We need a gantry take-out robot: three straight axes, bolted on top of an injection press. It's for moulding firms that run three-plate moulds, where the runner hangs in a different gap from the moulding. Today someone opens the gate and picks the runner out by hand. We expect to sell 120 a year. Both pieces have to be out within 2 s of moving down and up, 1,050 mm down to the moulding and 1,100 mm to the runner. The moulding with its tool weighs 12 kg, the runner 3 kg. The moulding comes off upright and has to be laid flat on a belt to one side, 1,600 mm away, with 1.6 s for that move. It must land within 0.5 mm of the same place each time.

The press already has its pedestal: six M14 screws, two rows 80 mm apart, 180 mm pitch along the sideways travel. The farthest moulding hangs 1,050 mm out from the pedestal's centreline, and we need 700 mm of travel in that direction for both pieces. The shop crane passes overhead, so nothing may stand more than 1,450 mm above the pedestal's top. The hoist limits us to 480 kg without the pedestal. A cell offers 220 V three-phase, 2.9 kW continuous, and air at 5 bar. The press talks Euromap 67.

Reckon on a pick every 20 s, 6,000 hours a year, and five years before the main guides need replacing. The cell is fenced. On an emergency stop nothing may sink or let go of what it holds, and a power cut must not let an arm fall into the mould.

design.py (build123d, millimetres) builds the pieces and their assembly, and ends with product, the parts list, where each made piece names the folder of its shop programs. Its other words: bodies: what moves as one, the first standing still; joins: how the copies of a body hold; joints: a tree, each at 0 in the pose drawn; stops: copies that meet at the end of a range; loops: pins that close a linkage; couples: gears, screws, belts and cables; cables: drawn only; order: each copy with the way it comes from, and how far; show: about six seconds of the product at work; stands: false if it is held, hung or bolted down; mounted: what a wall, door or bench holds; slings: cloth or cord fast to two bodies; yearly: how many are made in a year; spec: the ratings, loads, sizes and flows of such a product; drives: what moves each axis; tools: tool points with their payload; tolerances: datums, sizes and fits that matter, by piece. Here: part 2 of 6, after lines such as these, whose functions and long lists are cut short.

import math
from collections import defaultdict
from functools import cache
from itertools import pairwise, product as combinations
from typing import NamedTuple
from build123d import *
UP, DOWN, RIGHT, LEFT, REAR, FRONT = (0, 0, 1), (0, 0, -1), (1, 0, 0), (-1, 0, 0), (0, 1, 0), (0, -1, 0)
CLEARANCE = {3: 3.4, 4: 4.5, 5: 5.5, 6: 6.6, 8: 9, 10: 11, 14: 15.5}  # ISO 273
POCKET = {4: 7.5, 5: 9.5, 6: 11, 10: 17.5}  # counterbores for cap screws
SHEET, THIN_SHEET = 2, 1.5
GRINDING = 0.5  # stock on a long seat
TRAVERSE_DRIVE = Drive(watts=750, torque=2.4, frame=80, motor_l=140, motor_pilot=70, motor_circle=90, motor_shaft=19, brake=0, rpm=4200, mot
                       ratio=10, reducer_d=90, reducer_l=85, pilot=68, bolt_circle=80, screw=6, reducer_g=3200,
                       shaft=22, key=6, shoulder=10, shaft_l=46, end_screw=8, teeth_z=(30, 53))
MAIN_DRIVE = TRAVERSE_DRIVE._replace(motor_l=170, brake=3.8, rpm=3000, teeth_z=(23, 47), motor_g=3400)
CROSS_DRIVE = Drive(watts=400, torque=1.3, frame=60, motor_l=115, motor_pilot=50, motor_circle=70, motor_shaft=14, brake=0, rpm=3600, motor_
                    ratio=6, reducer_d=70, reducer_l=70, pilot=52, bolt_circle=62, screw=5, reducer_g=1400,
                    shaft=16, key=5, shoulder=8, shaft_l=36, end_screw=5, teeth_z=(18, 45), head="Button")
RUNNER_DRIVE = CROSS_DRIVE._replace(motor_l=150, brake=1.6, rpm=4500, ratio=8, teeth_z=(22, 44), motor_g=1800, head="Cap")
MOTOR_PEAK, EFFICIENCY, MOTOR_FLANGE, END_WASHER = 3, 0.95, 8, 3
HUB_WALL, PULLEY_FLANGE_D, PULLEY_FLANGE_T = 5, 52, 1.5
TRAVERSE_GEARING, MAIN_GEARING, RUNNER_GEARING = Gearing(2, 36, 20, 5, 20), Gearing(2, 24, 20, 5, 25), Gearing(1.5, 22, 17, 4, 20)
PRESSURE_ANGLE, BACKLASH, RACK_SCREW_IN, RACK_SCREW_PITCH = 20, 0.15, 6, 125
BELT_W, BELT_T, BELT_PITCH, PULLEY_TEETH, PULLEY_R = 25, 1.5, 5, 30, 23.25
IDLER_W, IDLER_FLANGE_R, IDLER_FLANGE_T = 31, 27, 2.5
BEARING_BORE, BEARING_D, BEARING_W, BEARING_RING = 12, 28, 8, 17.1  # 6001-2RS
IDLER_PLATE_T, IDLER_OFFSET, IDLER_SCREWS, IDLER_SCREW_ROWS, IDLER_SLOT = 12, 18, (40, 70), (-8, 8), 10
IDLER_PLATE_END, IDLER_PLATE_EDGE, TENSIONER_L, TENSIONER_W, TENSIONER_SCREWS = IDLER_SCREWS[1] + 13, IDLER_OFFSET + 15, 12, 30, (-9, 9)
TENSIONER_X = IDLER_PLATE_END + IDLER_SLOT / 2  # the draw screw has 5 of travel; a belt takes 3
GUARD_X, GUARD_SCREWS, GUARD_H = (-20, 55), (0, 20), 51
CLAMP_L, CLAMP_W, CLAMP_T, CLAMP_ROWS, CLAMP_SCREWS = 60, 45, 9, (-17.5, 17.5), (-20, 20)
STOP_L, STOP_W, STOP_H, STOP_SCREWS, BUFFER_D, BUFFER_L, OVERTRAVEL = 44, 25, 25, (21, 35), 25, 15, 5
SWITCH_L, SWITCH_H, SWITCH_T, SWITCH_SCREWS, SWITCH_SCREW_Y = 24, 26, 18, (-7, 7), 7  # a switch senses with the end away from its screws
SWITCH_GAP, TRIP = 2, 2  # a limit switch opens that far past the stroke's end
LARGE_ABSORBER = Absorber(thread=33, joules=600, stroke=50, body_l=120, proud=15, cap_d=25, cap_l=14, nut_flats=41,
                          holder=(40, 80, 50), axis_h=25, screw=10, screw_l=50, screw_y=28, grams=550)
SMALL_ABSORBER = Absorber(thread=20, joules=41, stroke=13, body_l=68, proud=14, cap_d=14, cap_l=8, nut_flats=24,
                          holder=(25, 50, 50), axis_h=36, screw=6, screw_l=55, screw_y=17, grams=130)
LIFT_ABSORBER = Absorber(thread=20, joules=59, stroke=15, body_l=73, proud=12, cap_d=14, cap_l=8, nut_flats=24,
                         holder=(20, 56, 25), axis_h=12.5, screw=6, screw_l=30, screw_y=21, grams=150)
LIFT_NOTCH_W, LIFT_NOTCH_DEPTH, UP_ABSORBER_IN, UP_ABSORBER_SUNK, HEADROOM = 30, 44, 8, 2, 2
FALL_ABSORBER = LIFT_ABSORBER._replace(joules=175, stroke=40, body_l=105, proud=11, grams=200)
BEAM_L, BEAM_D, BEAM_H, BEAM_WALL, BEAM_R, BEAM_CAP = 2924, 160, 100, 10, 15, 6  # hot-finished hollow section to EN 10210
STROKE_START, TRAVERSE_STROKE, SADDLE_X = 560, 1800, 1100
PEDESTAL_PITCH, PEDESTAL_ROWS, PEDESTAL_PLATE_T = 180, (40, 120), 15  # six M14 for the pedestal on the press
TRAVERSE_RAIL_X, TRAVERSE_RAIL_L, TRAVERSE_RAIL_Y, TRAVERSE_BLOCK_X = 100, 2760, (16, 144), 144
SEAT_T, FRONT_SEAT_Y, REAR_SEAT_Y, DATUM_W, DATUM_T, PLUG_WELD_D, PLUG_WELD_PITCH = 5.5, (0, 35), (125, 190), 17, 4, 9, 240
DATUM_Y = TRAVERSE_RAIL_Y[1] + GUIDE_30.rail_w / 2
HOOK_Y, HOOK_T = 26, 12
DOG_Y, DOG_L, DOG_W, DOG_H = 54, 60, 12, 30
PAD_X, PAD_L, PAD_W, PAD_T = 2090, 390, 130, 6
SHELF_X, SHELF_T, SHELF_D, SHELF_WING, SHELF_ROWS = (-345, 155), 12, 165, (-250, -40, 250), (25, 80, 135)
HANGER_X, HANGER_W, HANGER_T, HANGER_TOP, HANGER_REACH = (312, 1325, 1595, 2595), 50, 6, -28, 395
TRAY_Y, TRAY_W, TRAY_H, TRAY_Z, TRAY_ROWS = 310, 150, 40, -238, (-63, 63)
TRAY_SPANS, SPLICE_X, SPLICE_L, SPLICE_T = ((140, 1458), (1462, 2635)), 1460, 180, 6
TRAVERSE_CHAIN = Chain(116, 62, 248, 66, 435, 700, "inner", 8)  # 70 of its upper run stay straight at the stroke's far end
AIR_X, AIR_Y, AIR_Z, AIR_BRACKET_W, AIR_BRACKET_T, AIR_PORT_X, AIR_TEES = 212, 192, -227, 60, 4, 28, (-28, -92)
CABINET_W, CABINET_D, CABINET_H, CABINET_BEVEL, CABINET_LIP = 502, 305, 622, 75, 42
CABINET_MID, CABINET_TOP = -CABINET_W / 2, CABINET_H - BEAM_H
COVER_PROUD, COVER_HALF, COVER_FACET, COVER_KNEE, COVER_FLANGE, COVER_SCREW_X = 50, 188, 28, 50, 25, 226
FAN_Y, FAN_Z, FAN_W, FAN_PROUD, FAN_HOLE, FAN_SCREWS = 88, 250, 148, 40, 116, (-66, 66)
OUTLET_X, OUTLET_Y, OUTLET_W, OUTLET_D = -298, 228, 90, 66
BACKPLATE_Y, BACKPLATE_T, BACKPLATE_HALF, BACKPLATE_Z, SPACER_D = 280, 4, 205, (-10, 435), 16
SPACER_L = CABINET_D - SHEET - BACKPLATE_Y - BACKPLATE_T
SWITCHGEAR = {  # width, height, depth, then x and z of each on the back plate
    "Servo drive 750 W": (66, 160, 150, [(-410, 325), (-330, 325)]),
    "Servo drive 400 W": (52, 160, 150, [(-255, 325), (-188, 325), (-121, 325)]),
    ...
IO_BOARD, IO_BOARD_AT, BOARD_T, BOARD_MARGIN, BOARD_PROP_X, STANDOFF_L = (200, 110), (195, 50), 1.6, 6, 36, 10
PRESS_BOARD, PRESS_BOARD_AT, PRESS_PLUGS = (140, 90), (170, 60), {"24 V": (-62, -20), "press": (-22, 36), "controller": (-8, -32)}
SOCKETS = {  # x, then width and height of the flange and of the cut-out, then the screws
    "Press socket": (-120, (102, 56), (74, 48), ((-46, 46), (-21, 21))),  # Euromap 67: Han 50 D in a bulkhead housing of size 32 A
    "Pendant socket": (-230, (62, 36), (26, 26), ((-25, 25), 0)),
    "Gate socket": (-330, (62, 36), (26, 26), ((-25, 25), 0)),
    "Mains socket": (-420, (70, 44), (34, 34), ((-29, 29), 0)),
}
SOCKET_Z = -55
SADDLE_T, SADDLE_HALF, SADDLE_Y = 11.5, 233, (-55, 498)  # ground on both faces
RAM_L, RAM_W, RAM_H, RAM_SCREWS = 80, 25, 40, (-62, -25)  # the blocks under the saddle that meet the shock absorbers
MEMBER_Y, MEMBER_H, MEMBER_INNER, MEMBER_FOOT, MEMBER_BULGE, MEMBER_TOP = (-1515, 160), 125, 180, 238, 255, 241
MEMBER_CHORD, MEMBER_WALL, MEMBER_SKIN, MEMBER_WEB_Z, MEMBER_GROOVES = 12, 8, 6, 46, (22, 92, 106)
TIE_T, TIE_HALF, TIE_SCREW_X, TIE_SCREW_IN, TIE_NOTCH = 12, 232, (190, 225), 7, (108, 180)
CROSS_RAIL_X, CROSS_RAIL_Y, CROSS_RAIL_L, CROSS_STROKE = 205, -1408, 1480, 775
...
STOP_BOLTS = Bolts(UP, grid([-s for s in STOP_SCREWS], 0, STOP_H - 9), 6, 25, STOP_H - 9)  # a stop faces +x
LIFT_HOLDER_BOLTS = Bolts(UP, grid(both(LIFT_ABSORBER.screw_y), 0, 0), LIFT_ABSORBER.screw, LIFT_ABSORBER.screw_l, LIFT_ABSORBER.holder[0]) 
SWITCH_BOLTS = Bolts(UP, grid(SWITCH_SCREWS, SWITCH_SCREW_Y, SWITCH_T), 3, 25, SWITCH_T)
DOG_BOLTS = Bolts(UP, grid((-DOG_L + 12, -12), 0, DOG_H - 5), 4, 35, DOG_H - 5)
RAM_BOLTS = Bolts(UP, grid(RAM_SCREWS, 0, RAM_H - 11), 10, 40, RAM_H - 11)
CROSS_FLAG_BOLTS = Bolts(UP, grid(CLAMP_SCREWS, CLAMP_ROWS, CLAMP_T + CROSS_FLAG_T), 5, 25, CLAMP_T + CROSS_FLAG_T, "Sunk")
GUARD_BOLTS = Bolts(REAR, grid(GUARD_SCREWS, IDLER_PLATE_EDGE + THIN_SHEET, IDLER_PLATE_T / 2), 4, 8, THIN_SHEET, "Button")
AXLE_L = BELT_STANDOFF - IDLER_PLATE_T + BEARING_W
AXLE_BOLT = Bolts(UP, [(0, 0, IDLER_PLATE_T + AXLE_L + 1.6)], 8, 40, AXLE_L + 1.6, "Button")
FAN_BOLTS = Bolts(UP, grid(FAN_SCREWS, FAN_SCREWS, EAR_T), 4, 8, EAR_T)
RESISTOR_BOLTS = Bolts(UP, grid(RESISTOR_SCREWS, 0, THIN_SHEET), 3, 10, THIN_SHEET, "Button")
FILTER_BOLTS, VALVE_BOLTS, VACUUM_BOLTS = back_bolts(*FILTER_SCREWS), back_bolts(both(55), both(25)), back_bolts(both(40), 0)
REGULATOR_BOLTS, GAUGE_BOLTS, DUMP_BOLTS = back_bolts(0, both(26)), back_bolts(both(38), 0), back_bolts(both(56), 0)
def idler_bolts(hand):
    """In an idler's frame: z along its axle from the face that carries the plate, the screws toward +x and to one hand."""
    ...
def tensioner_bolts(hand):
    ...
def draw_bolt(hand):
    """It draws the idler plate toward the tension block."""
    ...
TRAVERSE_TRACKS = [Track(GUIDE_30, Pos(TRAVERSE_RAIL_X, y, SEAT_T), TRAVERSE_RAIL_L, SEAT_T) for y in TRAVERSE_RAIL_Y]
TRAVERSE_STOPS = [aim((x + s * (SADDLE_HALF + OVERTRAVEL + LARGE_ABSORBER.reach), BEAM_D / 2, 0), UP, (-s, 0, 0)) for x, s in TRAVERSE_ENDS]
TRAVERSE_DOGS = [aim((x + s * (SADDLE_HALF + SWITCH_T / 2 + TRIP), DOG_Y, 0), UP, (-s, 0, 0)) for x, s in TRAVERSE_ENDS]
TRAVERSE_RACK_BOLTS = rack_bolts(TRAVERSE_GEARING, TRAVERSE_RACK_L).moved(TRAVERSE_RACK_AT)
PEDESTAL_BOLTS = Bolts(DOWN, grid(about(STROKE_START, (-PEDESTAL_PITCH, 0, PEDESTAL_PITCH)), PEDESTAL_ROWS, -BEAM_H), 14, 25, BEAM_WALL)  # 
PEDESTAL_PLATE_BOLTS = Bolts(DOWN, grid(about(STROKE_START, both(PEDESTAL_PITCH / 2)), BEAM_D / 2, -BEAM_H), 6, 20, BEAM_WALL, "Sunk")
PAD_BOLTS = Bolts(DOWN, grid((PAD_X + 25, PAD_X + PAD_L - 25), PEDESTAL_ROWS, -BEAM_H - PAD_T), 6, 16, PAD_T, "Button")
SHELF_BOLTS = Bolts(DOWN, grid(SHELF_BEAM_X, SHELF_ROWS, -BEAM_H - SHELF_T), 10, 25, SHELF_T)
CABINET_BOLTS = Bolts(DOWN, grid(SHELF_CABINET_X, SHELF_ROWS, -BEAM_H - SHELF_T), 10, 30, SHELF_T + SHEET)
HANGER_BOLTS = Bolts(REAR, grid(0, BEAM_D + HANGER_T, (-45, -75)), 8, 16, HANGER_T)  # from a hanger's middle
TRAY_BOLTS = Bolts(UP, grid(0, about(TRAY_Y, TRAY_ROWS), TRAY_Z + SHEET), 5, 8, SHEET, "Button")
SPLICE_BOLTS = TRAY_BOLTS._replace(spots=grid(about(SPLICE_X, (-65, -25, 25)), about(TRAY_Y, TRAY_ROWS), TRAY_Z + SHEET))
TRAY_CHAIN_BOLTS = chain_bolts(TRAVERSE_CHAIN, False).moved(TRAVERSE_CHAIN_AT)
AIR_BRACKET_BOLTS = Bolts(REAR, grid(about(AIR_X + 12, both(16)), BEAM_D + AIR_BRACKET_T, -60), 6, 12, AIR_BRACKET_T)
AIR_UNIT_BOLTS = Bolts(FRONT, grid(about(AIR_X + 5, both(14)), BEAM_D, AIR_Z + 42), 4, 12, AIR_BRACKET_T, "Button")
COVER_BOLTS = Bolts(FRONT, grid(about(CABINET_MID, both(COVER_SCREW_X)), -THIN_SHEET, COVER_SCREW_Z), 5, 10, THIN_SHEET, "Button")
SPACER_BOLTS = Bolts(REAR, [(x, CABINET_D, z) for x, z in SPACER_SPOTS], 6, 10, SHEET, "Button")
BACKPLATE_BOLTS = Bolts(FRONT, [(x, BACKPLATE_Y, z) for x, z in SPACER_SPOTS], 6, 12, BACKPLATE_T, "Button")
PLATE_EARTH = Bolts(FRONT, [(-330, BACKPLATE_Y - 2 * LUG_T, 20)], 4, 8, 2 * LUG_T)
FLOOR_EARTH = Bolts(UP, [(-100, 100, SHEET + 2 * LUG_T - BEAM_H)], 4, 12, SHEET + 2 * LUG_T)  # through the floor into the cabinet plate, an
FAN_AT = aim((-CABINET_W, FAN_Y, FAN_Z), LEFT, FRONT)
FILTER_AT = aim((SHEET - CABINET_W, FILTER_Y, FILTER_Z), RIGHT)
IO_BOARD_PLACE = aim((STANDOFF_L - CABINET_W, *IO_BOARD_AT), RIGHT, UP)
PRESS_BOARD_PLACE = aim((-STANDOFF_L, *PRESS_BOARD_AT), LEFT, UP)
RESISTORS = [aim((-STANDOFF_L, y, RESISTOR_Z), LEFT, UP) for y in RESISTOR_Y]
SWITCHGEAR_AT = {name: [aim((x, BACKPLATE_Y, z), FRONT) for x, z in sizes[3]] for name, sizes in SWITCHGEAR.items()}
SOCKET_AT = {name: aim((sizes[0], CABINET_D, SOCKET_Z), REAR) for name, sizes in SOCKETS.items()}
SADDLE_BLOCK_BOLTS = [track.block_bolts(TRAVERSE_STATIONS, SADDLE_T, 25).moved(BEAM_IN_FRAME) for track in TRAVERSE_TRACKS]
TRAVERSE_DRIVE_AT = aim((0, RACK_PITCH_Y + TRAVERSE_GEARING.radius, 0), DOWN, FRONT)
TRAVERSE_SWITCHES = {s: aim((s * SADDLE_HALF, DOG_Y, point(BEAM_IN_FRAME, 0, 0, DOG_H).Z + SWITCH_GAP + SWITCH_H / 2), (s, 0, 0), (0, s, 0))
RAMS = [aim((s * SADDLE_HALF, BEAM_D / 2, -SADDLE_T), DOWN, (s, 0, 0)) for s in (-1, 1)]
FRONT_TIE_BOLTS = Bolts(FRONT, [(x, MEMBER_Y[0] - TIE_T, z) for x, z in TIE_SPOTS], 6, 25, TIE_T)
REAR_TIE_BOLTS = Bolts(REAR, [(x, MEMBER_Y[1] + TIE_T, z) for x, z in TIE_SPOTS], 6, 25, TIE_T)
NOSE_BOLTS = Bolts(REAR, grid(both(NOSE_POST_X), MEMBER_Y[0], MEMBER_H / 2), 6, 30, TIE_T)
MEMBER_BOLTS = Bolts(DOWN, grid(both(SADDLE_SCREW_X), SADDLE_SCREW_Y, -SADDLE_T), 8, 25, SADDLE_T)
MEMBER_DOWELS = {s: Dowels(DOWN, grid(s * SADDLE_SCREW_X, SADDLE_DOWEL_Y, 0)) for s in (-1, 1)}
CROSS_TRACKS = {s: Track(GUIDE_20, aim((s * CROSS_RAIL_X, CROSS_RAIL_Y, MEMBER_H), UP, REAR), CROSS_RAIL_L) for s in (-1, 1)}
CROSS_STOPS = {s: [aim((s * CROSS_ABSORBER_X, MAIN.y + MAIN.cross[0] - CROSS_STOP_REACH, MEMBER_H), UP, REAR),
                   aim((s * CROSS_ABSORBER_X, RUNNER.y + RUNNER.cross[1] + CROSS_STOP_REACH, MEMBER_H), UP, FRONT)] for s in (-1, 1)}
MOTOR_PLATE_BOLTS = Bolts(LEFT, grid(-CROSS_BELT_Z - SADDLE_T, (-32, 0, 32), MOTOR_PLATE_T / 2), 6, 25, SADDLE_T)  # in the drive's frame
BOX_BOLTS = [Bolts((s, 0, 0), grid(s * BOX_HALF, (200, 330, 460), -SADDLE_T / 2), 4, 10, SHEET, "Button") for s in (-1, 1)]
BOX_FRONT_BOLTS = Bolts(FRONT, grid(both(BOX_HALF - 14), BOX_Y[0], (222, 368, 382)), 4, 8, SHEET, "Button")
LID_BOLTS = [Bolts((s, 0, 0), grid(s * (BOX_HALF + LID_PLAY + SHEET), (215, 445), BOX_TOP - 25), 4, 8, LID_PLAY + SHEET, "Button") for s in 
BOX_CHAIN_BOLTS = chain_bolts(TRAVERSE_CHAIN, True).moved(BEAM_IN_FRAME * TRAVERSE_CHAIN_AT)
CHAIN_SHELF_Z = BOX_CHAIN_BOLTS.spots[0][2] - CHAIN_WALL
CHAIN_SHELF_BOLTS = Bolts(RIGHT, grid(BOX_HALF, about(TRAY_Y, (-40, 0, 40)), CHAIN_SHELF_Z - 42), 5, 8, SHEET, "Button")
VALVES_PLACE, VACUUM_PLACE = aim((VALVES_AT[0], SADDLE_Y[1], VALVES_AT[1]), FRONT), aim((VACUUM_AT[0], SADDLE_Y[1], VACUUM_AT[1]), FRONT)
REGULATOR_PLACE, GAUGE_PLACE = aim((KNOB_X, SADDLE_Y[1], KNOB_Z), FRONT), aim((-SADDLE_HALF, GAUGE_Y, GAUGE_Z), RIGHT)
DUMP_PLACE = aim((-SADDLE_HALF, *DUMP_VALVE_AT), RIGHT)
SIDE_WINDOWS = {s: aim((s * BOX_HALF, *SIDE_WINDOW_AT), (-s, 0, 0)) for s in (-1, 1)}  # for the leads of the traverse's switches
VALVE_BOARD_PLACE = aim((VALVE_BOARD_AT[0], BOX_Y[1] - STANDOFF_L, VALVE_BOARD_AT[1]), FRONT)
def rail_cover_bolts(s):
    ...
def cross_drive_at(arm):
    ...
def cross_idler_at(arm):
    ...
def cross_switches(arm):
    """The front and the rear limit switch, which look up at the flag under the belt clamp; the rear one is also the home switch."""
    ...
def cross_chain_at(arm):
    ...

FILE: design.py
# On a carriage and its arm
CARRIAGE_BUFFERS = grid(both(sum(REAR_PLATE_SCREW_X) / 2) + both(DECK_HALF - BUFFER_D / 2), MAIN.rear + REAR_PLATE_T, DECK_Z + PLATE_T / 2)  # between the two carriages


def deck_blocks(arm):
    return (DECK_FRONT + 45, arm.rear - 40)


def cross_stations(arm):
    return [arm.y + arm.side * y - CROSS_RAIL_Y for y in deck_blocks(arm)]


def deck_bolts(arm):
    return [track.block_bolts(cross_stations(arm), PLATE_T, 20).moved(arm_place(arm).inverse()) for track in CROSS_TRACKS.values()]


def outer_track(arm):
    return Track(arm.guide, aim((arm.outer, arm.rail_y, OUTER_RAIL_Z), LEFT, UP), OUTER_RAIL_L)


def inner_track(arm):
    return Track(arm.guide, aim((-arm.second_w / 2, 0, INNER_RAIL_Z), LEFT, UP), INNER_RAIL_L)


def stations_at(track, heights):
    return [z - track.place.position.Z for z in heights]


def outer_block_bolts(arm):
    return outer_track(arm).block_bolts(stations_at(outer_track(arm), arm.outer_blocks), PLATE_T, 20)


def inner_block_bolts(arm):
    return inner_track(arm).block_bolts(stations_at(inner_track(arm), INNER_BLOCKS), arm.first_wall, 2 * arm.first_wall - 2)


def down_absorber_at(arm):
    """On the upright's top, where the first stage's cap lands."""
    return aim((arm.upright - PLATE_T / 2, arm.rail_y, arm.first_top - arm.stroke / 2 - OVERTRAVEL - LIFT_ABSORBER.reach), UP, REAR)


def up_absorber_at(arm):
    """Let into the lower edge of the rear plate."""
    return aim((arm.inner - UP_ABSORBER_IN, arm.rear + REAR_PLATE_T / 2, REAR_PLATE_Z[0] + UP_ABSORBER_SUNK), DOWN, RIGHT)


def up_stop_at(arm):
    """On the first stage's back; it meets the shock absorber under the rear plate."""
    return aim((arm.inner - STOP_W / 2, arm.first_y[1], up_absorber_at(arm).position.Z - SMALL_ABSORBER.reach - HEADROOM), REAR, UP)


def catch_at(arm):
    """On the second stage, above its rail."""
    return aim((-arm.second_w / 2, 0, CATCH_Z), LEFT, UP)


def catch_stop_at(arm):
    """On the first stage; the catch's shock absorber lands on it if the doubling belt lets go."""
    return aim((arm.inner, CATCH_Y, CATCH_Z - arm.stroke / 2 - OVERTRAVEL - FALL_ABSORBER.reach), RIGHT, UP)


def lift_drive_at(arm):
    return aim((arm.upright - PLATE_T, arm.pitch_y - arm.gearing.radius, arm.motor_z), RIGHT, REAR)


def lift_rack_l(arm):
    return int(arm.stroke / 2 + 60)


def lift_rack_at(arm):
    """The raised arm's rack ends just under the pinion."""
    return aim((arm.outer, arm.pitch_y, arm.motor_z + round((lift_rack_l(arm) - 32) / arm.gearing.step) * arm.gearing.step), LEFT, DOWN)


def arm_up_switch_at(arm):
    """On the deck's tongue, looking at the second stage's flag. It is closed only while it sees the flag, so a dropped stage or a broken lead reads as arm down."""
    return aim((sum(TONGUE_X) / 2, -arm.second_d / 2 - FLAG_T - SWITCH_GAP - SWITCH_H / 2, DECK_TOP), UP, LEFT)


def arm_up_flag_at(arm):
    return aim((TONGUE_X[1] - FLAG_L, -arm.second_d / 2, DECK_TOP - 2), FRONT, RIGHT)


def down_switch_at(arm):
    """On the upright's rear edge, looking toward the first stage."""
    return aim((arm.upright - PLATE_T / 2 + SWITCH_SCREW_Y, arm.rear, arm.rear_top + 40), REAR, DOWN)


def limit_dog_at(arm):
    x, _, z = point(down_switch_at(arm), 0, -SWITCH_H / 2 - SWITCH_GAP, 0)
    return aim((x, arm.first_y[1], z + arm.stroke / 2 + TRIP + LIMIT_DOG_H / 2), REAR, DOWN)


# The runner carriage's switch looks up at the flag under the main carriage's rear plate, and opens 1 closer than the controller lets them come
NEAR_SWITCH_AT = aim((RUNNER.upright + 3, RUNNER.rear + REAR_PLATE_T, REAR_PLATE_Z[0] - FLAG_T - SWITCH_GAP - SWITCH_H / 2), REAR, RIGHT)
NEAR_FLAG_AT = aim((SWITCH_L / 2 + 6 + FLAG_SCREWS[1] - NEAR_SWITCH_AT.position.X, MAIN.rear, REAR_PLATE_Z[0]), DOWN, LEFT)


def sensor_box_at(arm):
    return aim((arm.upright - PLATE_T, SENSOR_BOX_Y, arm.sensor_z), LEFT)


def arm_idlers(arm):
    """Place and hand of the lower and the upper idler."""
    return [(aim((arm.idler_x, arm.first_y[0], STAGE_FOOT + IDLER_IN), FRONT, DOWN), -1), (aim((arm.idler_x, arm.first_y[0], arm.first_top - IDLER_IN), FRONT, UP), 1)]


def fixed_clamp_at(arm):
    return aim((arm.idler_x - PULLEY_R - BELT_T, arm.belt_y, FIXED_CLAMP_Z), RIGHT, UP)


def moving_clamp_at(arm):
    return aim((arm.idler_x + PULLEY_R + BELT_T, arm.belt_y, MOVING_CLAMP_Z), LEFT, UP)


CROSS_CLAMP_AT = aim((CROSS_BELT_X, HANGER_BLOCK_Y, CROSS_BELT_Z + PULLEY_R + BELT_T), DOWN, REAR)
HANGER_BLOCK_BOLTS = Bolts(UP, grid(CROSS_BELT_X + 4, about(HANGER_BLOCK_Y, both(18)), DECK_TOP), 6, 30, PLATE_T)


def upright_bolts(arm):
    return [Bolts(RIGHT, grid(arm.upright, UPRIGHT_SCREW_Y, DECK_Z + PLATE_T / 2), 6, 30, PLATE_T),
            Bolts(DOWN, grid(arm.upright - PLATE_T / 2, (UPRIGHT_FRONT + 10, DECK_OPEN - 10), DECK_Z), 6, 30, PLATE_T)]


def upright_dowels(arm):
    return Dowels(RIGHT, grid(arm.upright - PLATE_T, UPRIGHT_DOWEL_Y, DECK_Z + PLATE_T / 2))


def rear_plate_bolts(arm):
    """Into the deck's two legs, and into the upright's edge."""
    y, low, high = arm.rear + REAR_PLATE_T, DECK_TOP + 30, arm.rear_top - 15
    spots = (grid([s * x for s in (-1, 1) for x in REAR_PLATE_SCREW_X], y, DECK_Z + PLATE_T / 2), grid(arm.upright - PLATE_T / 2, y, (UPRIGHT_FOOT + 18, low, (low + high) / 2, high)))
    return [Bolts(REAR, some, 6, 25, REAR_PLATE_T, "Sunk") for some in spots]


def gusset_bolts(arm):
    y = GUSSET_Y - GUSSET_T / 2
    return [Bolts(LEFT, grid(arm.upright - PLATE_T, y, (DECK_TOP + 45, GUSSET_TOP - 15)), 6, 30, PLATE_T, "Sunk"),
            Bolts(DOWN, grid((arm.upright + 40, GUSSET_TOE - 40), y, DECK_Z), 6, 30, PLATE_T)]


def anchor_bolts(arm):
    return Bolts(LEFT, grid(arm.upright - PLATE_T, arm.belt_y, about(FIXED_CLAMP_Z, both(10))), 6, 25, PLATE_T, "Sunk")


def carrier_bolts(arm):
    return Bolts(FRONT, grid((-8, 12), -arm.second_d / 2 - 12, about(MOVING_CLAMP_Z, both(18))), 5, 20, 12)


def cap_bolts(arm):
    spots = grid(arm.outer + arm.first_w / 2, (arm.first_y[0] + STAGE_NOSE_WALL / 2, arm.first_y[1] - arm.back_wall / 2), arm.first_top + STAGE_CAP_T)
    return Bolts(UP, spots, arm.end_screw, 5 * arm.end_screw, STAGE_CAP_T)


def arm_chain_at(arm):
    return aim((ARM_CHAIN_X, arm.second_d / 2 - arm.tall_chain.radius, ARM_LOOP_Z), LEFT, UP)


CHAIN_BRACKET_BOLTS = Bolts(REAR, grid(both(8), BRACKET_T, (785, 855)), 5, 10, BRACKET_T, "Button")  # from the second stage's back
CHAIN_POST_BOLTS = Bolts(UP, grid(about(ARM_CHAIN_X, both(24)), 48, DECK_TOP + BRACKET_T), 5, 12, BRACKET_T)  # from the fixed run's back
STRIKER_BOLTS = Bolts(REAR, grid(both(12), RUNNER.second_d / 2 + STRIKER_T, (900, 932)), 5, 10, STRIKER_T)


def chain_post_at(arm):
    return Pos(0, arm.second_d / 2 - 2 * arm.tall_chain.radius, 0)


def junction_bolts(arm):
    return Bolts(LEFT, grid(arm.upright - PLATE_T - SHEET, (-95, -55), arm.junction_z + 30), 5, 12, SHEET)


def junction_lid_bolts(arm):
    return Bolts(UP, grid(arm.upright - PLATE_T / 2, (-145, -50), arm.junction_z + JUNCTION_H + SHEET), 4, 10, SHEET, "Button")


def lead_grommet_spot(arm):
    """Where the sensor box's lead passes the junction box's floor."""
    return (arm.upright - PLATE_T - LEAD_HOLE_D, UPRIGHT_FRONT + LEAD_HOLE_D)


def junction_chain_bolts(arm):
    return chain_bolts(arm.chain, True).moved(arm_place(arm).inverse() * cross_chain_at(arm))


def foot_bolts(arm):
    grip = 18 if arm is MAIN else 8
    spots = grid(both(arm.second_w / 2 - FOOT_SCREW_IN), both(arm.second_d / 2 - FOOT_SCREW_IN), arm.second_z[0] - grip)
    return Bolts(DOWN, spots, arm.end_screw, 30 if arm is MAIN else 20, grip)


AIR_BLOCK_Y = -MAIN.second_d / 2 - AIR_BLOCK_D / 2
AIR_BLOCK_BOLTS = Bolts(FRONT, grid(both(9), AIR_BLOCK_Y - AIR_BLOCK_D / 2 + 8, sum(AIR_BLOCK_Z) / 2), 5, 35, AIR_BLOCK_D - 8)
CONNECTOR_Z = MAIN.second_z[0] - FOOT_T - CONNECTOR_H
CONNECTOR_BOLTS = Bolts(DOWN, grid(about(CONNECTOR_X, (-22, 4)), -20, CONNECTOR_Z - COUPLER_ARM_H), 5, 60, CONNECTOR_H + COUPLER_ARM_H)
TAB_BOLTS = Bolts(LEFT, grid(FOOT_X[0] - TAB_T, about(TAB_Y, (-9, 9)), MAIN.second_z[0] - 7), 4, 10, TAB_T, "Button")
COUPLER_AT = (CONNECTOR_X + 22, -20, CONNECTOR_Z - COUPLER_ARM_H)

# On the wrist
FLANGE_BOLTS = Bolts(DOWN, grid(FLANGE_SCREWS, FLANGE_SCREWS, -FLANGE_T), 5, 25, FLANGE_T)
CLEVIS_BOLTS = Bolts(DOWN, grid(0, both(16), -BARREL_L - CLEVIS_BRIDGE), 5, 20, CLEVIS_BRIDGE)
REEDS = [aim((0, REED_Y, z), REAR, UP) for z in REED_Z]
REED_BOLTS = Bolts(UP, grid(REED_SCREWS, 0, REED_T), 3, 10, REED_T, "Button")
VACUUM_PORT = (TOOL_HOLE_X, TOOL_FACE + TOOL_T, VACUUM_PORT_Z)
TOOL_PLATE_BOLTS = Bolts(FRONT, grid(0, TOOL_FACE, TOOL_SCREW_Z), 6, 16, TOOL_T, "Sunk")


# ================================================================ made pieces: beam, trays and air set
CUT = Mode.SUBTRACT


def beam_section(x, inset=0):
    return rect(side(x), (inset, BEAM_D - inset), (inset - BEAM_H, -inset), BEAM_R - inset)


def make_beam():
    joints = [*(track.bolts() for track in TRAVERSE_TRACKS), *(holder_bolts(LARGE_ABSORBER).moved(place) for place in TRAVERSE_STOPS),
              *(DOG_BOLTS.moved(place) for place in TRAVERSE_DOGS), *(HANGER_BOLTS.moved(Pos(x, 0, 0)) for x in HANGER_X), PAD_BOLTS, SHELF_BOLTS, AIR_BRACKET_BOLTS]
    with BuildPart() as part:
        extrude(beam_section(BEAM_CAP), BEAM_L - 2 * BEAM_CAP)
        extrude(beam_section(0, BEAM_WALL), BEAM_L, mode=CUT)
        add([hole for joint in joints for hole in joint.threads()], mode=CUT)
        add(PEDESTAL_BOLTS.holes() + PEDESTAL_PLATE_BOLTS.holes(), mode=CUT)
    return part.part


def make_pedestal_plate():
    """Inside the beam, it gives the pedestal's screws a full thread."""
    with BuildPart() as part:
        extrude(rect(level(BEAM_WALL - BEAM_H), about(STROKE_START, both(PEDESTAL_PITCH + 25)), about(BEAM_D / 2, both(62)), 5), PEDESTAL_PLATE_T)
        add(PEDESTAL_BOLTS.threads() + PEDESTAL_PLATE_BOLTS.threads(PEDESTAL_PLATE_T), mode=CUT)
    return part.part


def make_beam_cap():
    with BuildPart() as part:
        extrude(beam_section(0), BEAM_CAP)
    return part.part


def make_lifting_hook():
    with BuildPart() as part:
        extrude(outline(front(0), [(12, 0), (64, 0), (64, 28, 6), (95, 28, 3), (95, 45, 6), (52, 48, 8), (12, 14, 4)]), HOOK_T)
    return part.part


def make_front_rail_seat():
    with BuildPart() as part:
        extrude(rect(side(TRAVERSE_RAIL_X), FRONT_SEAT_Y, (0, SEAT_T)), TRAVERSE_RAIL_L)
        add(TRAVERSE_TRACKS[0].bolts().holes(), mode=CUT)
    return part.part


def make_rear_rail_seat():
    """It carries the rack too; under the datum bar it stays as drawn."""
    with BuildPart() as part:
        extrude(rect(side(TRAVERSE_RAIL_X), REAR_SEAT_Y, (0, SEAT_T)), TRAVERSE_RAIL_L)
        extrude(rect(side(TRAVERSE_RAIL_X), (DATUM_Y, DATUM_Y + DATUM_W), (SEAT_T, SEAT_T + GRINDING)), TRAVERSE_RAIL_L)
        add(TRAVERSE_TRACKS[1].bolts().holes() + TRAVERSE_RACK_BOLTS.threads(), mode=CUT)
    return part.part


def make_datum_bar():
    """Plug-welded through its holes."""
    plane = level(SEAT_T + GRINDING)
    with BuildPart() as part:
        extrude(rect(plane, (TRAVERSE_RAIL_X, TRAVERSE_RAIL_X + TRAVERSE_RAIL_L), (DATUM_Y, DATUM_Y + DATUM_W)), DATUM_T)
        extrude(discs(plane, grid(about(TRAVERSE_RAIL_X, range(PLUG_WELD_PITCH // 4, TRAVERSE_RAIL_L, PLUG_WELD_PITCH)), DATUM_Y + DATUM_W / 2), PLUG_WELD_D), DATUM_T, mode=CUT)
    return part.part


def make_outboard_pad():
    """The seat of a prop under the beam's free end."""
    with BuildPart() as part:
        extrude(rect(level(-BEAM_H - PAD_T), (PAD_X, PAD_X + PAD_L), about(BEAM_D / 2, both(PAD_W / 2)), 4), PAD_T)
        add(PAD_BOLTS.holes(), mode=CUT)
    return part.part


def make_cabinet_plate():
    (left, right), (wing_left, wing_right, wing_rear) = SHELF_X, SHELF_WING
    with BuildPart() as part:
        extrude(outline(level(-BEAM_H - SHELF_T), [(left, 0, 3), (right, 0, 3), (right, SHELF_D - 8, 3), (wing_right, SHELF_D - 8, 8), (wing_right, wing_rear, 3),
                                                   (wing_left, wing_rear, 3), (wing_left, SHELF_D, 8), (left, SHELF_D, 3)]), SHELF_T)
        add(SHELF_BOLTS.holes() + CABINET_BOLTS.holes() + FLOOR_EARTH.threads(SHELF_T), mode=CUT)
    return part.part


def make_tray_hanger():
    with BuildPart() as part:
        extrude(bent(side(-HANGER_W / 2), [(BEAM_D, HANGER_TOP), (BEAM_D, TRAY_Z - HANGER_T), (HANGER_REACH, TRAY_Z - HANGER_T)], HANGER_T, 8), HANGER_W)
        add(HANGER_BOLTS.holes() + TRAY_BOLTS.threads(), mode=CUT)
    return part.part


def tray(span):
    near, far = about(TRAY_Y, both(TRAY_W / 2))
    with BuildPart() as part:
        extrude(bent(side(span[0]), [(near, TRAY_Z + TRAY_H), (near, TRAY_Z), (far, TRAY_Z), (far, TRAY_Z + TRAY_H)], SHEET), span[1] - span[0])
        add([hole for x in HANGER_X for hole in TRAY_BOLTS.moved(Pos(x, 0, 0)).holes()] + SPLICE_BOLTS.holes(), mode=CUT)
        add(TRAY_CHAIN_BOLTS.seats(CLEARANCE[4], SHEET), mode=CUT)
    return part.part


def make_cable_tray():
    return tray(TRAY_SPANS[0])


def make_chain_tray():
    return tray(TRAY_SPANS[1])


def make_tray_splice():
    with BuildPart() as part:
        extrude(rect(level(TRAY_Z - SPLICE_T), about(SPLICE_X + 10, both(SPLICE_L / 2)), about(TRAY_Y, both(TRAY_W / 2)), 5), SPLICE_T)
        add(SPLICE_BOLTS.threads() + TRAY_CHAIN_BOLTS.threads(SHEET + SPLICE_T), mode=CUT)
    return part.part


def make_air_bracket():
    with BuildPart() as part:
        extrude(rect(front(BEAM_D + AIR_BRACKET_T), about(AIR_X + 12, both(AIR_BRACKET_W / 2)), (AIR_Z + 28, -45), 3), AIR_BRACKET_T)
        add(AIR_BRACKET_BOLTS.holes() + AIR_UNIT_BOLTS.holes(), mode=CUT)
    return part.part


def make_buffer_stop():
    with BuildPart() as part:
        extrude(rect(level(), (-STOP_L, 0), both(STOP_W / 2)), STOP_H)
        add(STOP_BOLTS.holes() + STOP_BOLTS.pockets(POCKET[STOP_BOLTS.size], STOP_H), mode=CUT)
    return part.part


def holder(absorber):
    (length, width, height), bolts = absorber.holder, holder_bolts(absorber)
    with BuildPart() as part:
        extrude(rect(level(), (-length, 0), both(width / 2)), height)
        extrude(discs(side(-length), [(0, absorber.axis_h)], absorber.thread + 0.5), length, mode=CUT)
        add(bolts.holes() + bolts.pockets(POCKET[bolts.size], height), mode=CUT)
    return part.part


def make_large_absorber_holder():
    return holder(LARGE_ABSORBER)


def make_small_absorber_holder():
    """Its groove passes over the member's rib."""
    with BuildPart() as part:
        add(holder(SMALL_ABSORBER))
        extrude(rect(side(0), about(RIB_X - CROSS_ABSORBER_X, (-0.5, RIB_W + 0.5)), (0, RIB_H + 0.5)), -SMALL_ABSORBER.holder[0], mode=CUT)
    return part.part


def make_lift_absorber_holder():
    length, width, height = LIFT_ABSORBER.holder
    with BuildPart() as part:
        extrude(rect(level(), both(width / 2), both(height / 2)), -length)
        extrude(disc(level(), LIFT_ABSORBER.thread + 0.5), -length, mode=CUT)
        add(LIFT_HOLDER_BOLTS.holes(), mode=CUT)
    return part.part


def make_traverse_dog():
    """The limit switch stays over it through the shock absorber's stroke."""
    with BuildPart() as part:
        extrude(rect(level(), (-DOG_L, 0), both(DOG_W / 2)), DOG_H)
        add(DOG_BOLTS.holes() + DOG_BOLTS.pockets(POCKET[DOG_BOLTS.size], DOG_H), mode=CUT)
    return part.part


def make_saddle_ram():
    with BuildPart() as part:
        extrude(rect(level(), (-RAM_L, 0), both(RAM_W / 2)), RAM_H)
        add(RAM_BOLTS.holes() + RAM_BOLTS.pockets(POCKET[RAM_BOLTS.size], RAM_H), mode=CUT)
    return part.part


# ================================================================ made pieces: cabinet
CABINET_PATH = [(0, -BEAM_H), (CABINET_D, -BEAM_H), (CABINET_D, CABINET_TOP - CABINET_BEVEL), (CABINET_D - CABINET_BEVEL, CABINET_TOP), (0, CABINET_TOP)]


def make_cabinet_shell():
    """Floor, back and roof in one."""
    with BuildPart() as part:
        extrude(bent(side(SHEET - CABINET_W), CABINET_PATH, SHEET), CABINET_W - 2 * SHEET)
        extrude(slots(level(-BEAM_H), [(OUTLET_X, OUTLET_Y)], OUTLET_W, OUTLET_D), SHEET, mode=CUT)
        for name, (x, _, (width, height), _) in SOCKETS.items():
            extrude(rect(front(CABINET_D), about(x, both(width / 2)), about(SOCKET_Z, both(height / 2)), 3), SHEET, mode=CUT)
            add(socket_bolts(name).moved(SOCKET_AT[name]).clinch_holes(), mode=CUT)
        add(CABINET_BOLTS.holes() + SPACER_BOLTS.holes() + FLOOR_EARTH.holes(), mode=CUT)
    return part.part

def cabinet_side(x, inward):
    """A side wall whose outer face lies at x, with the lip that takes the cover's screws."""
    lip_z = (-BEAM_H + 2 * SHEET, CABINET_TOP - 2 * SHEET)
    path = [(x, 4 * SHEET), (x, 0), (x + inward * CABINET_LIP, 0)][::inward]
    with BuildPart() as part:
        extrude(outline(side(min(x, x + inward * SHEET)), [(3 * SHEET, -BEAM_H), *((y, z, 2 * SHEET) for y, z in CABINET_PATH[1:-1]), (3 * SHEET, CABINET_TOP)]), SHEET)
        extrude(bent(level(lip_z[0]), path, SHEET), lip_z[1] - lip_z[0])
        add(COVER_BOLTS.clinch_holes(), mode=CUT)
    return part.part


def make_cabinet_left_side():
    with BuildPart() as part:
        add(cabinet_side(-CABINET_W, 1))
        extrude(discs(side(-CABINET_W), [(FAN_Y, FAN_Z)], FAN_HOLE), SHEET, mode=CUT)
        add(FAN_BOLTS.moved(FAN_AT).clinch_holes() + FILTER_BOLTS.moved(FILTER_AT).holes(), mode=CUT)
        add(board_bolts(IO_BOARD).moved(IO_BOARD_PLACE).seats(4.2, STANDOFF_L), mode=CUT)  # M3 clinch stand-offs
    return part.part


def make_cabinet_right_side():
    with BuildPart() as part:
        add(cabinet_side(0, -1))
        extrude(slots(side(-SHEET), grid((95, 175), range(300, 420, 14)), 66, 6), SHEET, mode=CUT)  # air outlet
        for bolts in (board_bolts(PRESS_BOARD).moved(PRESS_BOARD_PLACE), *(RESISTOR_BOLTS.moved(place) for place in RESISTORS)):
            add(bolts.seats(4.2, STANDOFF_L), mode=CUT)  # M3 clinch stand-offs
    return part.part


def make_cabinet_cover():
    """A raised panel with bevelled sides, whose apron slopes back to the cabinet's floor."""
    t, top, foot = THIN_SHEET, CABINET_TOP - 4, 3 - BEAM_H
    face = Plane((CABINET_MID, -COVER_PROUD, 0), LEFT, REAR)
    run, apron = COVER_FACET * math.sqrt(0.5), math.hypot(COVER_PROUD - 3, COVER_KNEE - foot)
    slope = math.asin((COVER_PROUD - 3) / apron)
    wall, facet_foot = COVER_PROUD - 4 * t - run, COVER_KNEE - run / math.tan(slope)
    with BuildPart() as part:
        extrude(rect(face, both(COVER_HALF), (COVER_KNEE, top - 2 * t)), t)
        inner = COVER_HALF - 2
        for a, b, angle, taper, length in (((-inner, COVER_KNEE), (inner, COVER_KNEE), math.degrees(slope), run / math.sin(slope), apron - 2),
                                           ((inner, top - 2 * t), (-inner, top - 2 * t), 90, run, COVER_PROUD - 2 * t - 1)):
            knee, panel = bend(face, a, b, angle, t)
            add(knee)
            extrude(outline(panel, [(0, 0), (2 * inner, 0), (2 * inner + run + 2, taper), (2 * inner + run + 2, length), (-run - 2, length), (-run - 2, taper)]), t)
        # One side: facet, wall and flange, measured down from the top
        knee, facet = bend(face, (COVER_HALF, COVER_KNEE + 3), (COVER_HALF, top - 3 * t), 45, t)
        high, middle, low = (top - 3 * t - z for z in (COVER_KNEE + 3, facet_foot, foot))
        crease, side_wall = bend(facet, (middle, COVER_FACET), (0, COVER_FACET), 45, t)
        heel, flange = bend(side_wall, (low, wall), (0, wall), -90, t)
        flank = [knee, crease, heel]
        for panel, corners in ((facet, [(0, 0), (high, 0), (high, 2), (middle, COVER_FACET - 2), (middle, COVER_FACET), (0, COVER_FACET)]),
                               (side_wall, [(0, 0), (middle, 0), (middle, 2), (low, wall - 2), (low, wall), (0, wall)]),
                               (flange, [(0, 0), (low, 0), (low, COVER_FLANGE), (0, COVER_FLANGE)])):
            flank.append(Solid.extrude(outline(panel, corners).face(), panel.z_dir * t))
        add(flank + [piece.mirror(side(CABINET_MID)) for piece in flank])
        add(COVER_BOLTS.holes(6.6), mode=CUT)
    return part.part


def make_back_plate():
    with BuildPart() as part:
        extrude(rect(front(BACKPLATE_Y + BACKPLATE_T), about(CABINET_MID, both(BACKPLATE_HALF)), BACKPLATE_Z, 4), BACKPLATE_T)
        add([hole for name, places in SWITCHGEAR_AT.items() for place in places for hole in ear_bolts(SWITCHGEAR[name][1]).moved(place).threads()], mode=CUT)
        add(BACKPLATE_BOLTS.holes() + PLATE_EARTH.threads(), mode=CUT)
    return part.part


def make_back_plate_spacer():
    with BuildPart() as part:
        revolve(turned([(3, 0), (SPACER_D / 2 - 0.5, 0), (SPACER_D / 2, 0.5), (SPACER_D / 2, SPACER_L - 0.5), (SPACER_D / 2 - 0.5, SPACER_L), (3, SPACER_L)]), Axis.Z)  # M6
    return part.part


def circuit_board(size):
    with BuildPart() as part:
        extrude(rect(level(), both(size[0] / 2), both(size[1] / 2)), BOARD_T)
        add(board_bolts(size).holes(3.2), mode=CUT)
    return part.part


def make_interface_board():
    return circuit_board(IO_BOARD)


def make_press_board():
    return circuit_board(PRESS_BOARD)


def make_valve_board():
    return circuit_board(VALVE_BOARD)


# ================================================================ made pieces: saddle and cross frame
def make_saddle():
    (near, far), half = SADDLE_Y, SADDLE_HALF
    with BuildPart() as part:
        extrude(rect(level(-SADDLE_T), both(half), (near, far), 6), SADDLE_T)
        extrude(rect(level(-SADDLE_T), both(85), (0, 130), 25), SADDLE_T, mode=CUT)
        extrude(discs(level(-SADDLE_T), [tuple(TRAVERSE_DRIVE_AT.position)[:2]], TRAVERSE_DRIVE.pilot + 0.6), SADDLE_T, mode=CUT)  # play to set the pinion's backlash
        joints = [*SADDLE_BLOCK_BOLTS, MEMBER_BOLTS, reducer_bolts(TRAVERSE_DRIVE, SADDLE_T).moved(TRAVERSE_DRIVE_AT), *(MOTOR_PLATE_BOLTS.moved(cross_drive_at(arm)) for arm in (MAIN, RUNNER))]
        add([hole for joint in joints for hole in joint.holes()], mode=CUT)
        add([hole for dowels in MEMBER_DOWELS.values() for hole in dowels.holes(SADDLE_T)], mode=CUT)
        tapped = [*BOX_BOLTS, *(SWITCH_BOLTS.moved(place) for place in TRAVERSE_SWITCHES.values()), *(RAM_BOLTS.moved(place) for place in RAMS)]
        add([hole for joint in tapped for hole in joint.threads()], mode=CUT)
    return part.part


def member_section(s, stock=0):
    """The extruded box with its bulging outer face; s is -1 on the left and 1 on the right. It leaves the die with stock on the rail's seat and rib."""
    inner, top = MEMBER_INNER, MEMBER_H
    with BuildSketch(front(MEMBER_Y[1])) as section:
        for inset, mode in ((0, Mode.ADD), (MEMBER_SKIN, CUT)):
            with BuildLine():
                ThreePointArc((s * (MEMBER_FOOT - inset), 0), (s * (MEMBER_BULGE - inset), top / 2), (s * (MEMBER_TOP - inset), top))
                wall = inner + (MEMBER_WALL if inset else 0)
                Polyline((s * (MEMBER_TOP - inset), top), (s * wall, top), (s * wall, 0), (s * (MEMBER_FOOT - inset), 0))
            make_face(mode=mode)
        for low, high, reach in ((0, MEMBER_CHORD, MEMBER_FOOT), (MEMBER_WEB_Z, MEMBER_WEB_Z + MEMBER_SKIN, MEMBER_BULGE - 3), (top - MEMBER_CHORD, top, MEMBER_TOP)):
            Polygon((s * inner, low), (s * reach, low), (s * (reach + (2 if low == 0 else 0)), high), (s * inner, high), align=None)
        for x, width, high in ((RIB_X - stock, RIB_W + stock, RIB_H), (RIB_X - RAIL_SEAT_W, RAIL_SEAT_W, stock)):
            if high:
                with Locations((s * (x + width / 2), top + high / 2)):
                    Rectangle(width, high)
        with Locations((s * (RIB_X - RELIEF / 2), top)):  # the wheel runs out in it
            Rectangle(2 * RELIEF, 2 * RELIEF, mode=CUT)
        with Locations(*grid(s * inner, MEMBER_GROOVES)):
            Rectangle(4, 5, mode=CUT)
    return section.sketch


def member(arm):
    s = arm.side
    joints = [CROSS_TRACKS[s].bolts(), *(holder_bolts(SMALL_ABSORBER).moved(place) for place in CROSS_STOPS[s]), rail_cover_bolts(s), MEMBER_BOLTS, FRONT_TIE_BOLTS, REAR_TIE_BOLTS,
              *(bolts.moved(cross_idler_at(arm)) for bolts in (idler_bolts(s), tensioner_bolts(s))), *(SWITCH_BOLTS.moved(place) for place in cross_switches(arm))]
    with BuildPart() as part:
        extrude(member_section(s), MEMBER_Y[1] - MEMBER_Y[0], dir=FRONT)
        add([hole for joint in joints for hole in joint.threads()] + MEMBER_DOWELS[s].seats(), mode=CUT)
    return part.part


def make_right_member():
    return member(MAIN)


def make_left_member():
    return member(RUNNER)


def make_front_tie():
    with BuildPart() as part:
        extrude(rect(front(MEMBER_Y[0]), both(TIE_HALF), (0.5, MEMBER_H - 0.5), 4), TIE_T)
        add(FRONT_TIE_BOLTS.holes() + NOSE_BOLTS.holes(), mode=CUT)
    return part.part


def make_rear_tie():
    with BuildPart() as part:
        extrude(rect(front(MEMBER_Y[1] + TIE_T), both(TIE_HALF), (0, MEMBER_H), 3), TIE_T)
        for x in (-1, 1):
            extrude(rect(front(MEMBER_Y[1] + TIE_T), (x * TIE_NOTCH[0], x * TIE_NOTCH[1]), (-TIE_T, CROSS_BELT_Z + PULLEY_R + 10), 6), TIE_T, mode=CUT)
        add(REAR_TIE_BOLTS.holes(), mode=CUT)
    return part.part


def nose_body(wall):
    """The nose less a wall, lofted through barrel-sided sections from its mouth to its face."""
    half, high, depth, lean = MEMBER_BULGE + 3 - wall, MEMBER_H / 2 + 4 - wall, NOSE_DEPTH - wall, math.tan(math.radians(NOSE_DRAFT))
    corner, edge, bulge = NOSE_CORNER - wall, NOSE_EDGE - wall, NOSE_BULGE - 0.4 * wall

    def drawn_in(s, radius):
        return s * lean + radius - math.sqrt(radius**2 - max(s - depth + radius, 0) ** 2)

    sections = []
    for s in (-2 * wall if wall else NOSE_SEAM, *(depth - corner * (1 - math.sin(math.radians(angle))) for angle in (0, 15, 30, 42, 52, 61, 70, 78, 84, 90))):
        x, z = half - drawn_in(min(s, depth), corner), high - drawn_in(min(s, depth), edge)
        with BuildSketch(Plane((0, MEMBER_Y[0] - s, MEMBER_H / 2), RIGHT, FRONT)) as section:
            with BuildLine():
                for way in (-1, 1):
                    ThreePointArc((way * (x - bulge), -way * z), (way * x, 0), (way * (x - bulge), way * z))
                    Line((way * (x - bulge), way * z), (-way * (x - bulge), way * z))
            make_face()
            fillet(section.vertices(), 10 - wall)
        sections.append(section.sketch.face().outer_wire())
    return Solid.make_loft(sections, ruled=True)


def make_nose_cover():
    with BuildPart() as part:
        add(nose_body(0))
        add(nose_body(NOSE_WALL), mode=CUT)
    return part.part


def make_nose_post():
    length = NOSE_DEPTH - NOSE_WALL - TIE_T
    with BuildPart() as part:
        revolve(turned([(0, 0), (NOSE_POST_D / 2 - 0.5, 0), (NOSE_POST_D / 2, -0.5), (NOSE_POST_D / 2, -length), (0, -length)]), Axis.Z)
        add(tapped_hole(6, 20), mode=CUT)
    return part.part


def rail_cover(arm):
    """It shields a cross rail and carries that arm's chain, which its lip keeps off the carriages."""
    s, lip, (length, width, _) = -arm.side, RAIL_COVER_IN + SHEET, SMALL_ABSORBER.holder
    path = [(s * RAIL_COVER_FOOT, MEMBER_H), (s * RAIL_COVER_OUT, MEMBER_H), (s * RAIL_COVER_OUT, RAIL_COVER_TOP), (s * lip, RAIL_COVER_TOP), (s * lip, RAIL_COVER_TOP + RAIL_COVER_LIP)][::s]
    with BuildPart() as part:
        extrude(bent(front(MEMBER_Y[1] - 4), path, SHEET), MEMBER_Y[1] - 4 - arm.cover_y)
        add(rail_cover_bolts(s).holes() + chain_bolts(arm.chain, False).moved(cross_chain_at(arm)).clinch_holes(), mode=CUT)
        extrude(discs(level(RAIL_COVER_TOP - SHEET), grid(s * RAIL_COVER_SCREW_X, RAIL_COVER_SCREW_Y), 9), SHEET, mode=CUT)
        for place in CROSS_STOPS[s]:  # room for the shock absorbers' holders
            extrude(rect(Plane(place), (-length - 2, 2), both(width / 2 + 0.5)), SHEET, mode=CUT)
    return part.part


def make_left_rail_cover():
    return rail_cover(MAIN)


def make_right_rail_cover():
    return rail_cover(RUNNER)


def make_motor_plate():
    with BuildPart() as part:
        extrude(rect(level(), (-CROSS_BELT_Z, MOTOR_PLATE_H - CROSS_BELT_Z), both(MOTOR_PLATE_W / 2), 3), MOTOR_PLATE_T)
        extrude(disc(level(), CROSS_DRIVE.pilot), MOTOR_PLATE_T, mode=CUT)
        add(reducer_bolts(CROSS_DRIVE, MOTOR_PLATE_T).holes() + MOTOR_PLATE_BOLTS.threads(), mode=CUT)
    return part.part


def make_box_wall():
    (near, far), half = BOX_Y, BOX_HALF
    path = [(half - BOX_RETURN, near + SHEET), (half, near + SHEET), (half, far), (-half, far), (-half, near + SHEET), (BOX_RETURN - half, near + SHEET)]
    joints = [*BOX_BOLTS, CHAIN_SHELF_BOLTS, VALVE_BOLTS.moved(VALVES_PLACE), VACUUM_BOLTS.moved(VACUUM_PLACE), REGULATOR_BOLTS.moved(REGULATOR_PLACE),
              GAUGE_BOLTS.moved(GAUGE_PLACE), DUMP_BOLTS.moved(DUMP_PLACE)]
    with BuildPart() as part:
        extrude(bent(level(-SADDLE_T), path, SHEET), BOX_TOP + SADDLE_T)
        extrude(rect(level(-SADDLE_T), both(half), (near, near + 4 * SHEET)), BOX_SILL + SADDLE_T, mode=CUT)
        extrude(rect(side(half - SHEET), about(TRAY_Y, both(TRAVERSE_CHAIN.width / 2 + 3)), about(CHAIN_SHELF_Z, (-4, TRAVERSE_CHAIN.height + 4)), 4), SHEET, mode=CUT)
        extrude(discs(side(-half), [(GAUGE_Y, GAUGE_Z)], GAUGE_D + 1), SHEET, mode=CUT)
        extrude(discs(side(-half), [(SIGHT_Y, KNOB_Z)], SIGHT_D), SHEET, mode=CUT)
        for place in SIDE_WINDOWS.values():
            extrude(rect(Plane(place), both(WINDOW_W / 2), both(WINDOW_H / 2), WINDOW_R), SHEET, mode=CUT)
        extrude(discs(front(far), [(KNOB_X, KNOB_Z)], 36), SHEET, mode=CUT)
        add([hole for joint in joints for hole in joint.holes()], mode=CUT)
        add([hole for joint in (BOX_FRONT_BOLTS, *LID_BOLTS) for hole in joint.clinch_holes()], mode=CUT)
        add(board_bolts(VALVE_BOARD).moved(VALVE_BOARD_PLACE).seats(4.2, STANDOFF_L), mode=CUT)  # M3 clinch stand-offs
    return part.part


def make_box_front():
    with BuildPart() as part:
        extrude(rect(front(BOX_Y[0] + SHEET), both(BOX_HALF), (BOX_SILL, BOX_TOP), 2), SHEET)
        for x in both(WINDOW_X):
            extrude(rect(front(BOX_Y[0] + SHEET), about(x, both(WINDOW_W / 2)), about(WINDOW_Z, both(WINDOW_H / 2)), WINDOW_R), SHEET, mode=CUT)
        add(BOX_FRONT_BOLTS.holes(), mode=CUT)
    return part.part


def make_box_lid():
    top = Plane((0, sum(BOX_Y) / 2, BOX_TOP + LID_R + SHEET), RIGHT, DOWN)
    x, y, skirt = BOX_HALF + LID_PLAY - LID_R, (BOX_Y[1] - BOX_Y[0]) / 2 + LID_PLAY - LID_R, LID_DROP - LID_R - SHEET
    corners = [(-x, -y), (x, -y), (x, y), (-x, y)]
    with BuildPart() as part:
        extrude(outline(top, corners), SHEET)
        for a, b in pairwise(corners + corners[:1]):
            knee, panel = bend(top, a, b, 90, SHEET, LID_R)
            add(knee)
            width, ear = math.dist(a, b), LID_R - 0.2
            extrude(outline(panel, [(0, 0), (width, 0), (width, 2), (width + ear, 2), (width + ear, skirt), (-ear, skirt), (-ear, 2), (0, 2)]), SHEET)
        add([hole for joint in LID_BOLTS for hole in joint.holes(5.5)], mode=CUT)
    return part.part


def make_chain_shelf():
    """Inside the box; the traverse chain ends on it."""
    path = [(SADDLE_HALF, CHAIN_SHELF_Z - CHAIN_SHELF_DROP), (SADDLE_HALF, CHAIN_SHELF_Z), (SADDLE_HALF - CHAIN_SHELF_L, CHAIN_SHELF_Z)]
    with BuildPart() as part:
        extrude(bent(front(TRAY_Y + TRAVERSE_CHAIN.width / 2), path, CHAIN_SHELF_T), TRAVERSE_CHAIN.width)
        add(CHAIN_SHELF_BOLTS.threads() + BOX_CHAIN_BOLTS.threads(), mode=CUT)
    return part.part


# ================================================================ made pieces: pinions and idlers
def gear_section(module, teeth, backlash):
    """Involute teeth, the first on +x."""
    pitch, pressure = module * teeth / 2, math.radians(PRESSURE_ANGLE)
    base, root, tip = pitch * math.cos(pressure), pitch - 1.25 * module, pitch + module
    start = max(base, root + 0.3 * module)

    def flank(radius, tooth, hand):
        roll = math.acos(min(base / radius, 1))
        half = (module * math.pi / 2 - backlash) / 2 / pitch + math.tan(pressure) - pressure - math.tan(roll) + roll
        angle = 2 * math.pi * tooth / teeth + hand * (half + (0.2 * module / root if radius == root else 0))
        return (radius * math.cos(angle), radius * math.sin(angle))

    radii = (start, (start + 1.2 * tip) / 2.2, tip)
    with BuildSketch() as section:
        with BuildLine():
            for k in range(teeth):
                Line(flank(root, k, -1), flank(start, k, -1))
                ThreePointArc(*(flank(r, k, -1) for r in radii))
                RadiusArc(flank(tip, k, -1), flank(tip, k, 1), -tip)
                ThreePointArc(*(flank(r, k, 1) for r in radii[::-1]))
                Line(flank(start, k, 1), flank(root, k, 1))
                RadiusArc(flank(root, k, 1), flank(root, k + 1, -1), -root)
        make_face()
    return section.sketch


def keyway_reach(drive):
    return drive.shaft / 2 + (2.8 if drive.key == 6 else 2.3)  # DIN 6885


def keyed(blank, drive):
    """A wheel for a reducer's shaft, bored and keywayed."""
    r, start = drive.shaft / 2, drive.shoulder
    with BuildPart() as part:
        add(blank)
        revolve(turned([(0, start), (r + 0.5, start), (r, start + 0.5), (r, drive.teeth_z[1]), (0, drive.teeth_z[1])]), Axis.Z, mode=CUT)
        extrude(rect(level(start), (0, keyway_reach(drive)), both(drive.key / 2)), drive.wheel_l, mode=CUT)
    return part.part


def pinion(drive, gearing):
    """In the drive's frame; a hub reaches down from the teeth to the shaft's shoulder."""
    low, high = drive.teeth_z
    with BuildPart() as part:
        extrude(Pos(0, 0, low) * gear_section(gearing.module, gearing.teeth, BACKLASH), high - low, dir=UP)
        extrude(disc(level(drive.shoulder), drive.shaft + 2 * HUB_WALL), low - drive.shoulder)
    return keyed(part.part, drive)


def make_traverse_pinion():
    return pinion(TRAVERSE_DRIVE, TRAVERSE_GEARING)


def make_main_pinion():
    return pinion(MAIN_DRIVE, MAIN_GEARING)


def make_runner_pinion():
    return pinion(RUNNER_DRIVE, RUNNER_GEARING)


def end_washer(drive):
    with BuildPart() as part:
        extrude(disc(level(), drive.shaft + 8), END_WASHER)
        extrude(disc(level(), CLEARANCE[drive.end_screw]), END_WASHER, mode=CUT)
    return part.part


def make_large_end_washer():
    return end_washer(MAIN_DRIVE)


def make_small_end_washer():
    return end_washer(RUNNER_DRIVE)


def make_idler():
    half, seat = IDLER_W / 2, BEARING_D / 2 - 0.01  # N7 for two 6001 bearings
    lip = half - IDLER_FLANGE_T
    with BuildPart() as part:
        revolve(turned([(seat - 2, -half), (IDLER_FLANGE_R, -half), (IDLER_FLANGE_R, -lip), (PULLEY_R, -lip), (PULLEY_R, lip), (IDLER_FLANGE_R, lip), (IDLER_FLANGE_R, half),
                        (seat + 0.5, half), (seat, half - 0.5), (seat, -BEARING_W), (seat - 2, -BEARING_W)]), Axis.Z)
    return part.part


def make_idler_axle():
    seat, shoulder, end = BEARING_BORE / 2, AXLE_L - 2 * BEARING_W, AXLE_L
    with BuildPart() as part:
        revolve(turned([(4.25, 0), (11, 0), (11, 4), (8, 4), (8, shoulder), (seat, shoulder), (seat, end - 0.5), (seat - 0.5, end), (4.25, end)]), Axis.Z)
    return part.part


def make_idler_plate():
    """Its slots let the belt be tensioned."""
    with BuildPart() as part:
        extrude(rect(level(), (-16, IDLER_PLATE_END), (-14, IDLER_PLATE_EDGE), 3), IDLER_PLATE_T)
        extrude(slots(level(), [spot[:2] for spot in idler_bolts(1).spots], CLEARANCE[5] + IDLER_SLOT, CLEARANCE[5]), IDLER_PLATE_T, mode=CUT)
        extrude(disc(level(), AXLE_BOLT.size), IDLER_PLATE_T, mode=CUT)
        add(draw_bolt(1).threads(draw_bolt(1).length - TENSIONER_L) + GUARD_BOLTS.threads(), mode=CUT)
    return part.part


def make_tension_block():
    with BuildPart() as part:
        extrude(rect(level(), (TENSIONER_X, TENSIONER_X + TENSIONER_L), both(TENSIONER_W / 2)), IDLER_PLATE_T)
        add(tensioner_bolts(0).holes() + draw_bolt(0).holes(), mode=CUT)
    return part.part


def make_idler_guard():
    """Over an arm's upper idler."""
    far = -IDLER_FLANGE_R - 2
    with BuildPart() as part:
        extrude(bent(side(GUARD_X[0]), [(far, IDLER_PLATE_T + 2), (far, GUARD_H), (IDLER_PLATE_EDGE, GUARD_H), (IDLER_PLATE_EDGE, 0.5)], THIN_SHEET), GUARD_X[1] - GUARD_X[0])
        add(GUARD_BOLTS.holes(), mode=CUT)
    return part.part


def make_cross_flag():
    """Under a cross belt's clamp; it reaches out over the limit switches."""
    with BuildPart() as part:
        extrude(rect(level(CLAMP_T), both(CLAMP_L / 2), (-CLAMP_W / 2 - 2, CROSS_FLAG_W - CLAMP_W / 2), 2), CROSS_FLAG_T)
        add(CROSS_FLAG_BOLTS.holes(), mode=CUT)
    return part.part


def make_belt_hanger():
    foot = CROSS_CLAMP_AT.position.Z
    with BuildPart() as part:
        extrude(rect(side(CROSS_BELT_X - CLAMP_W / 2), about(HANGER_BLOCK_Y, both(CLAMP_L / 2)), (foot, DECK_Z)), CLAMP_W)
        add(CROSS_FLAG_BOLTS.moved(CROSS_CLAMP_AT).threads() + HANGER_BLOCK_BOLTS.threads(), mode=CUT)
    return part.part
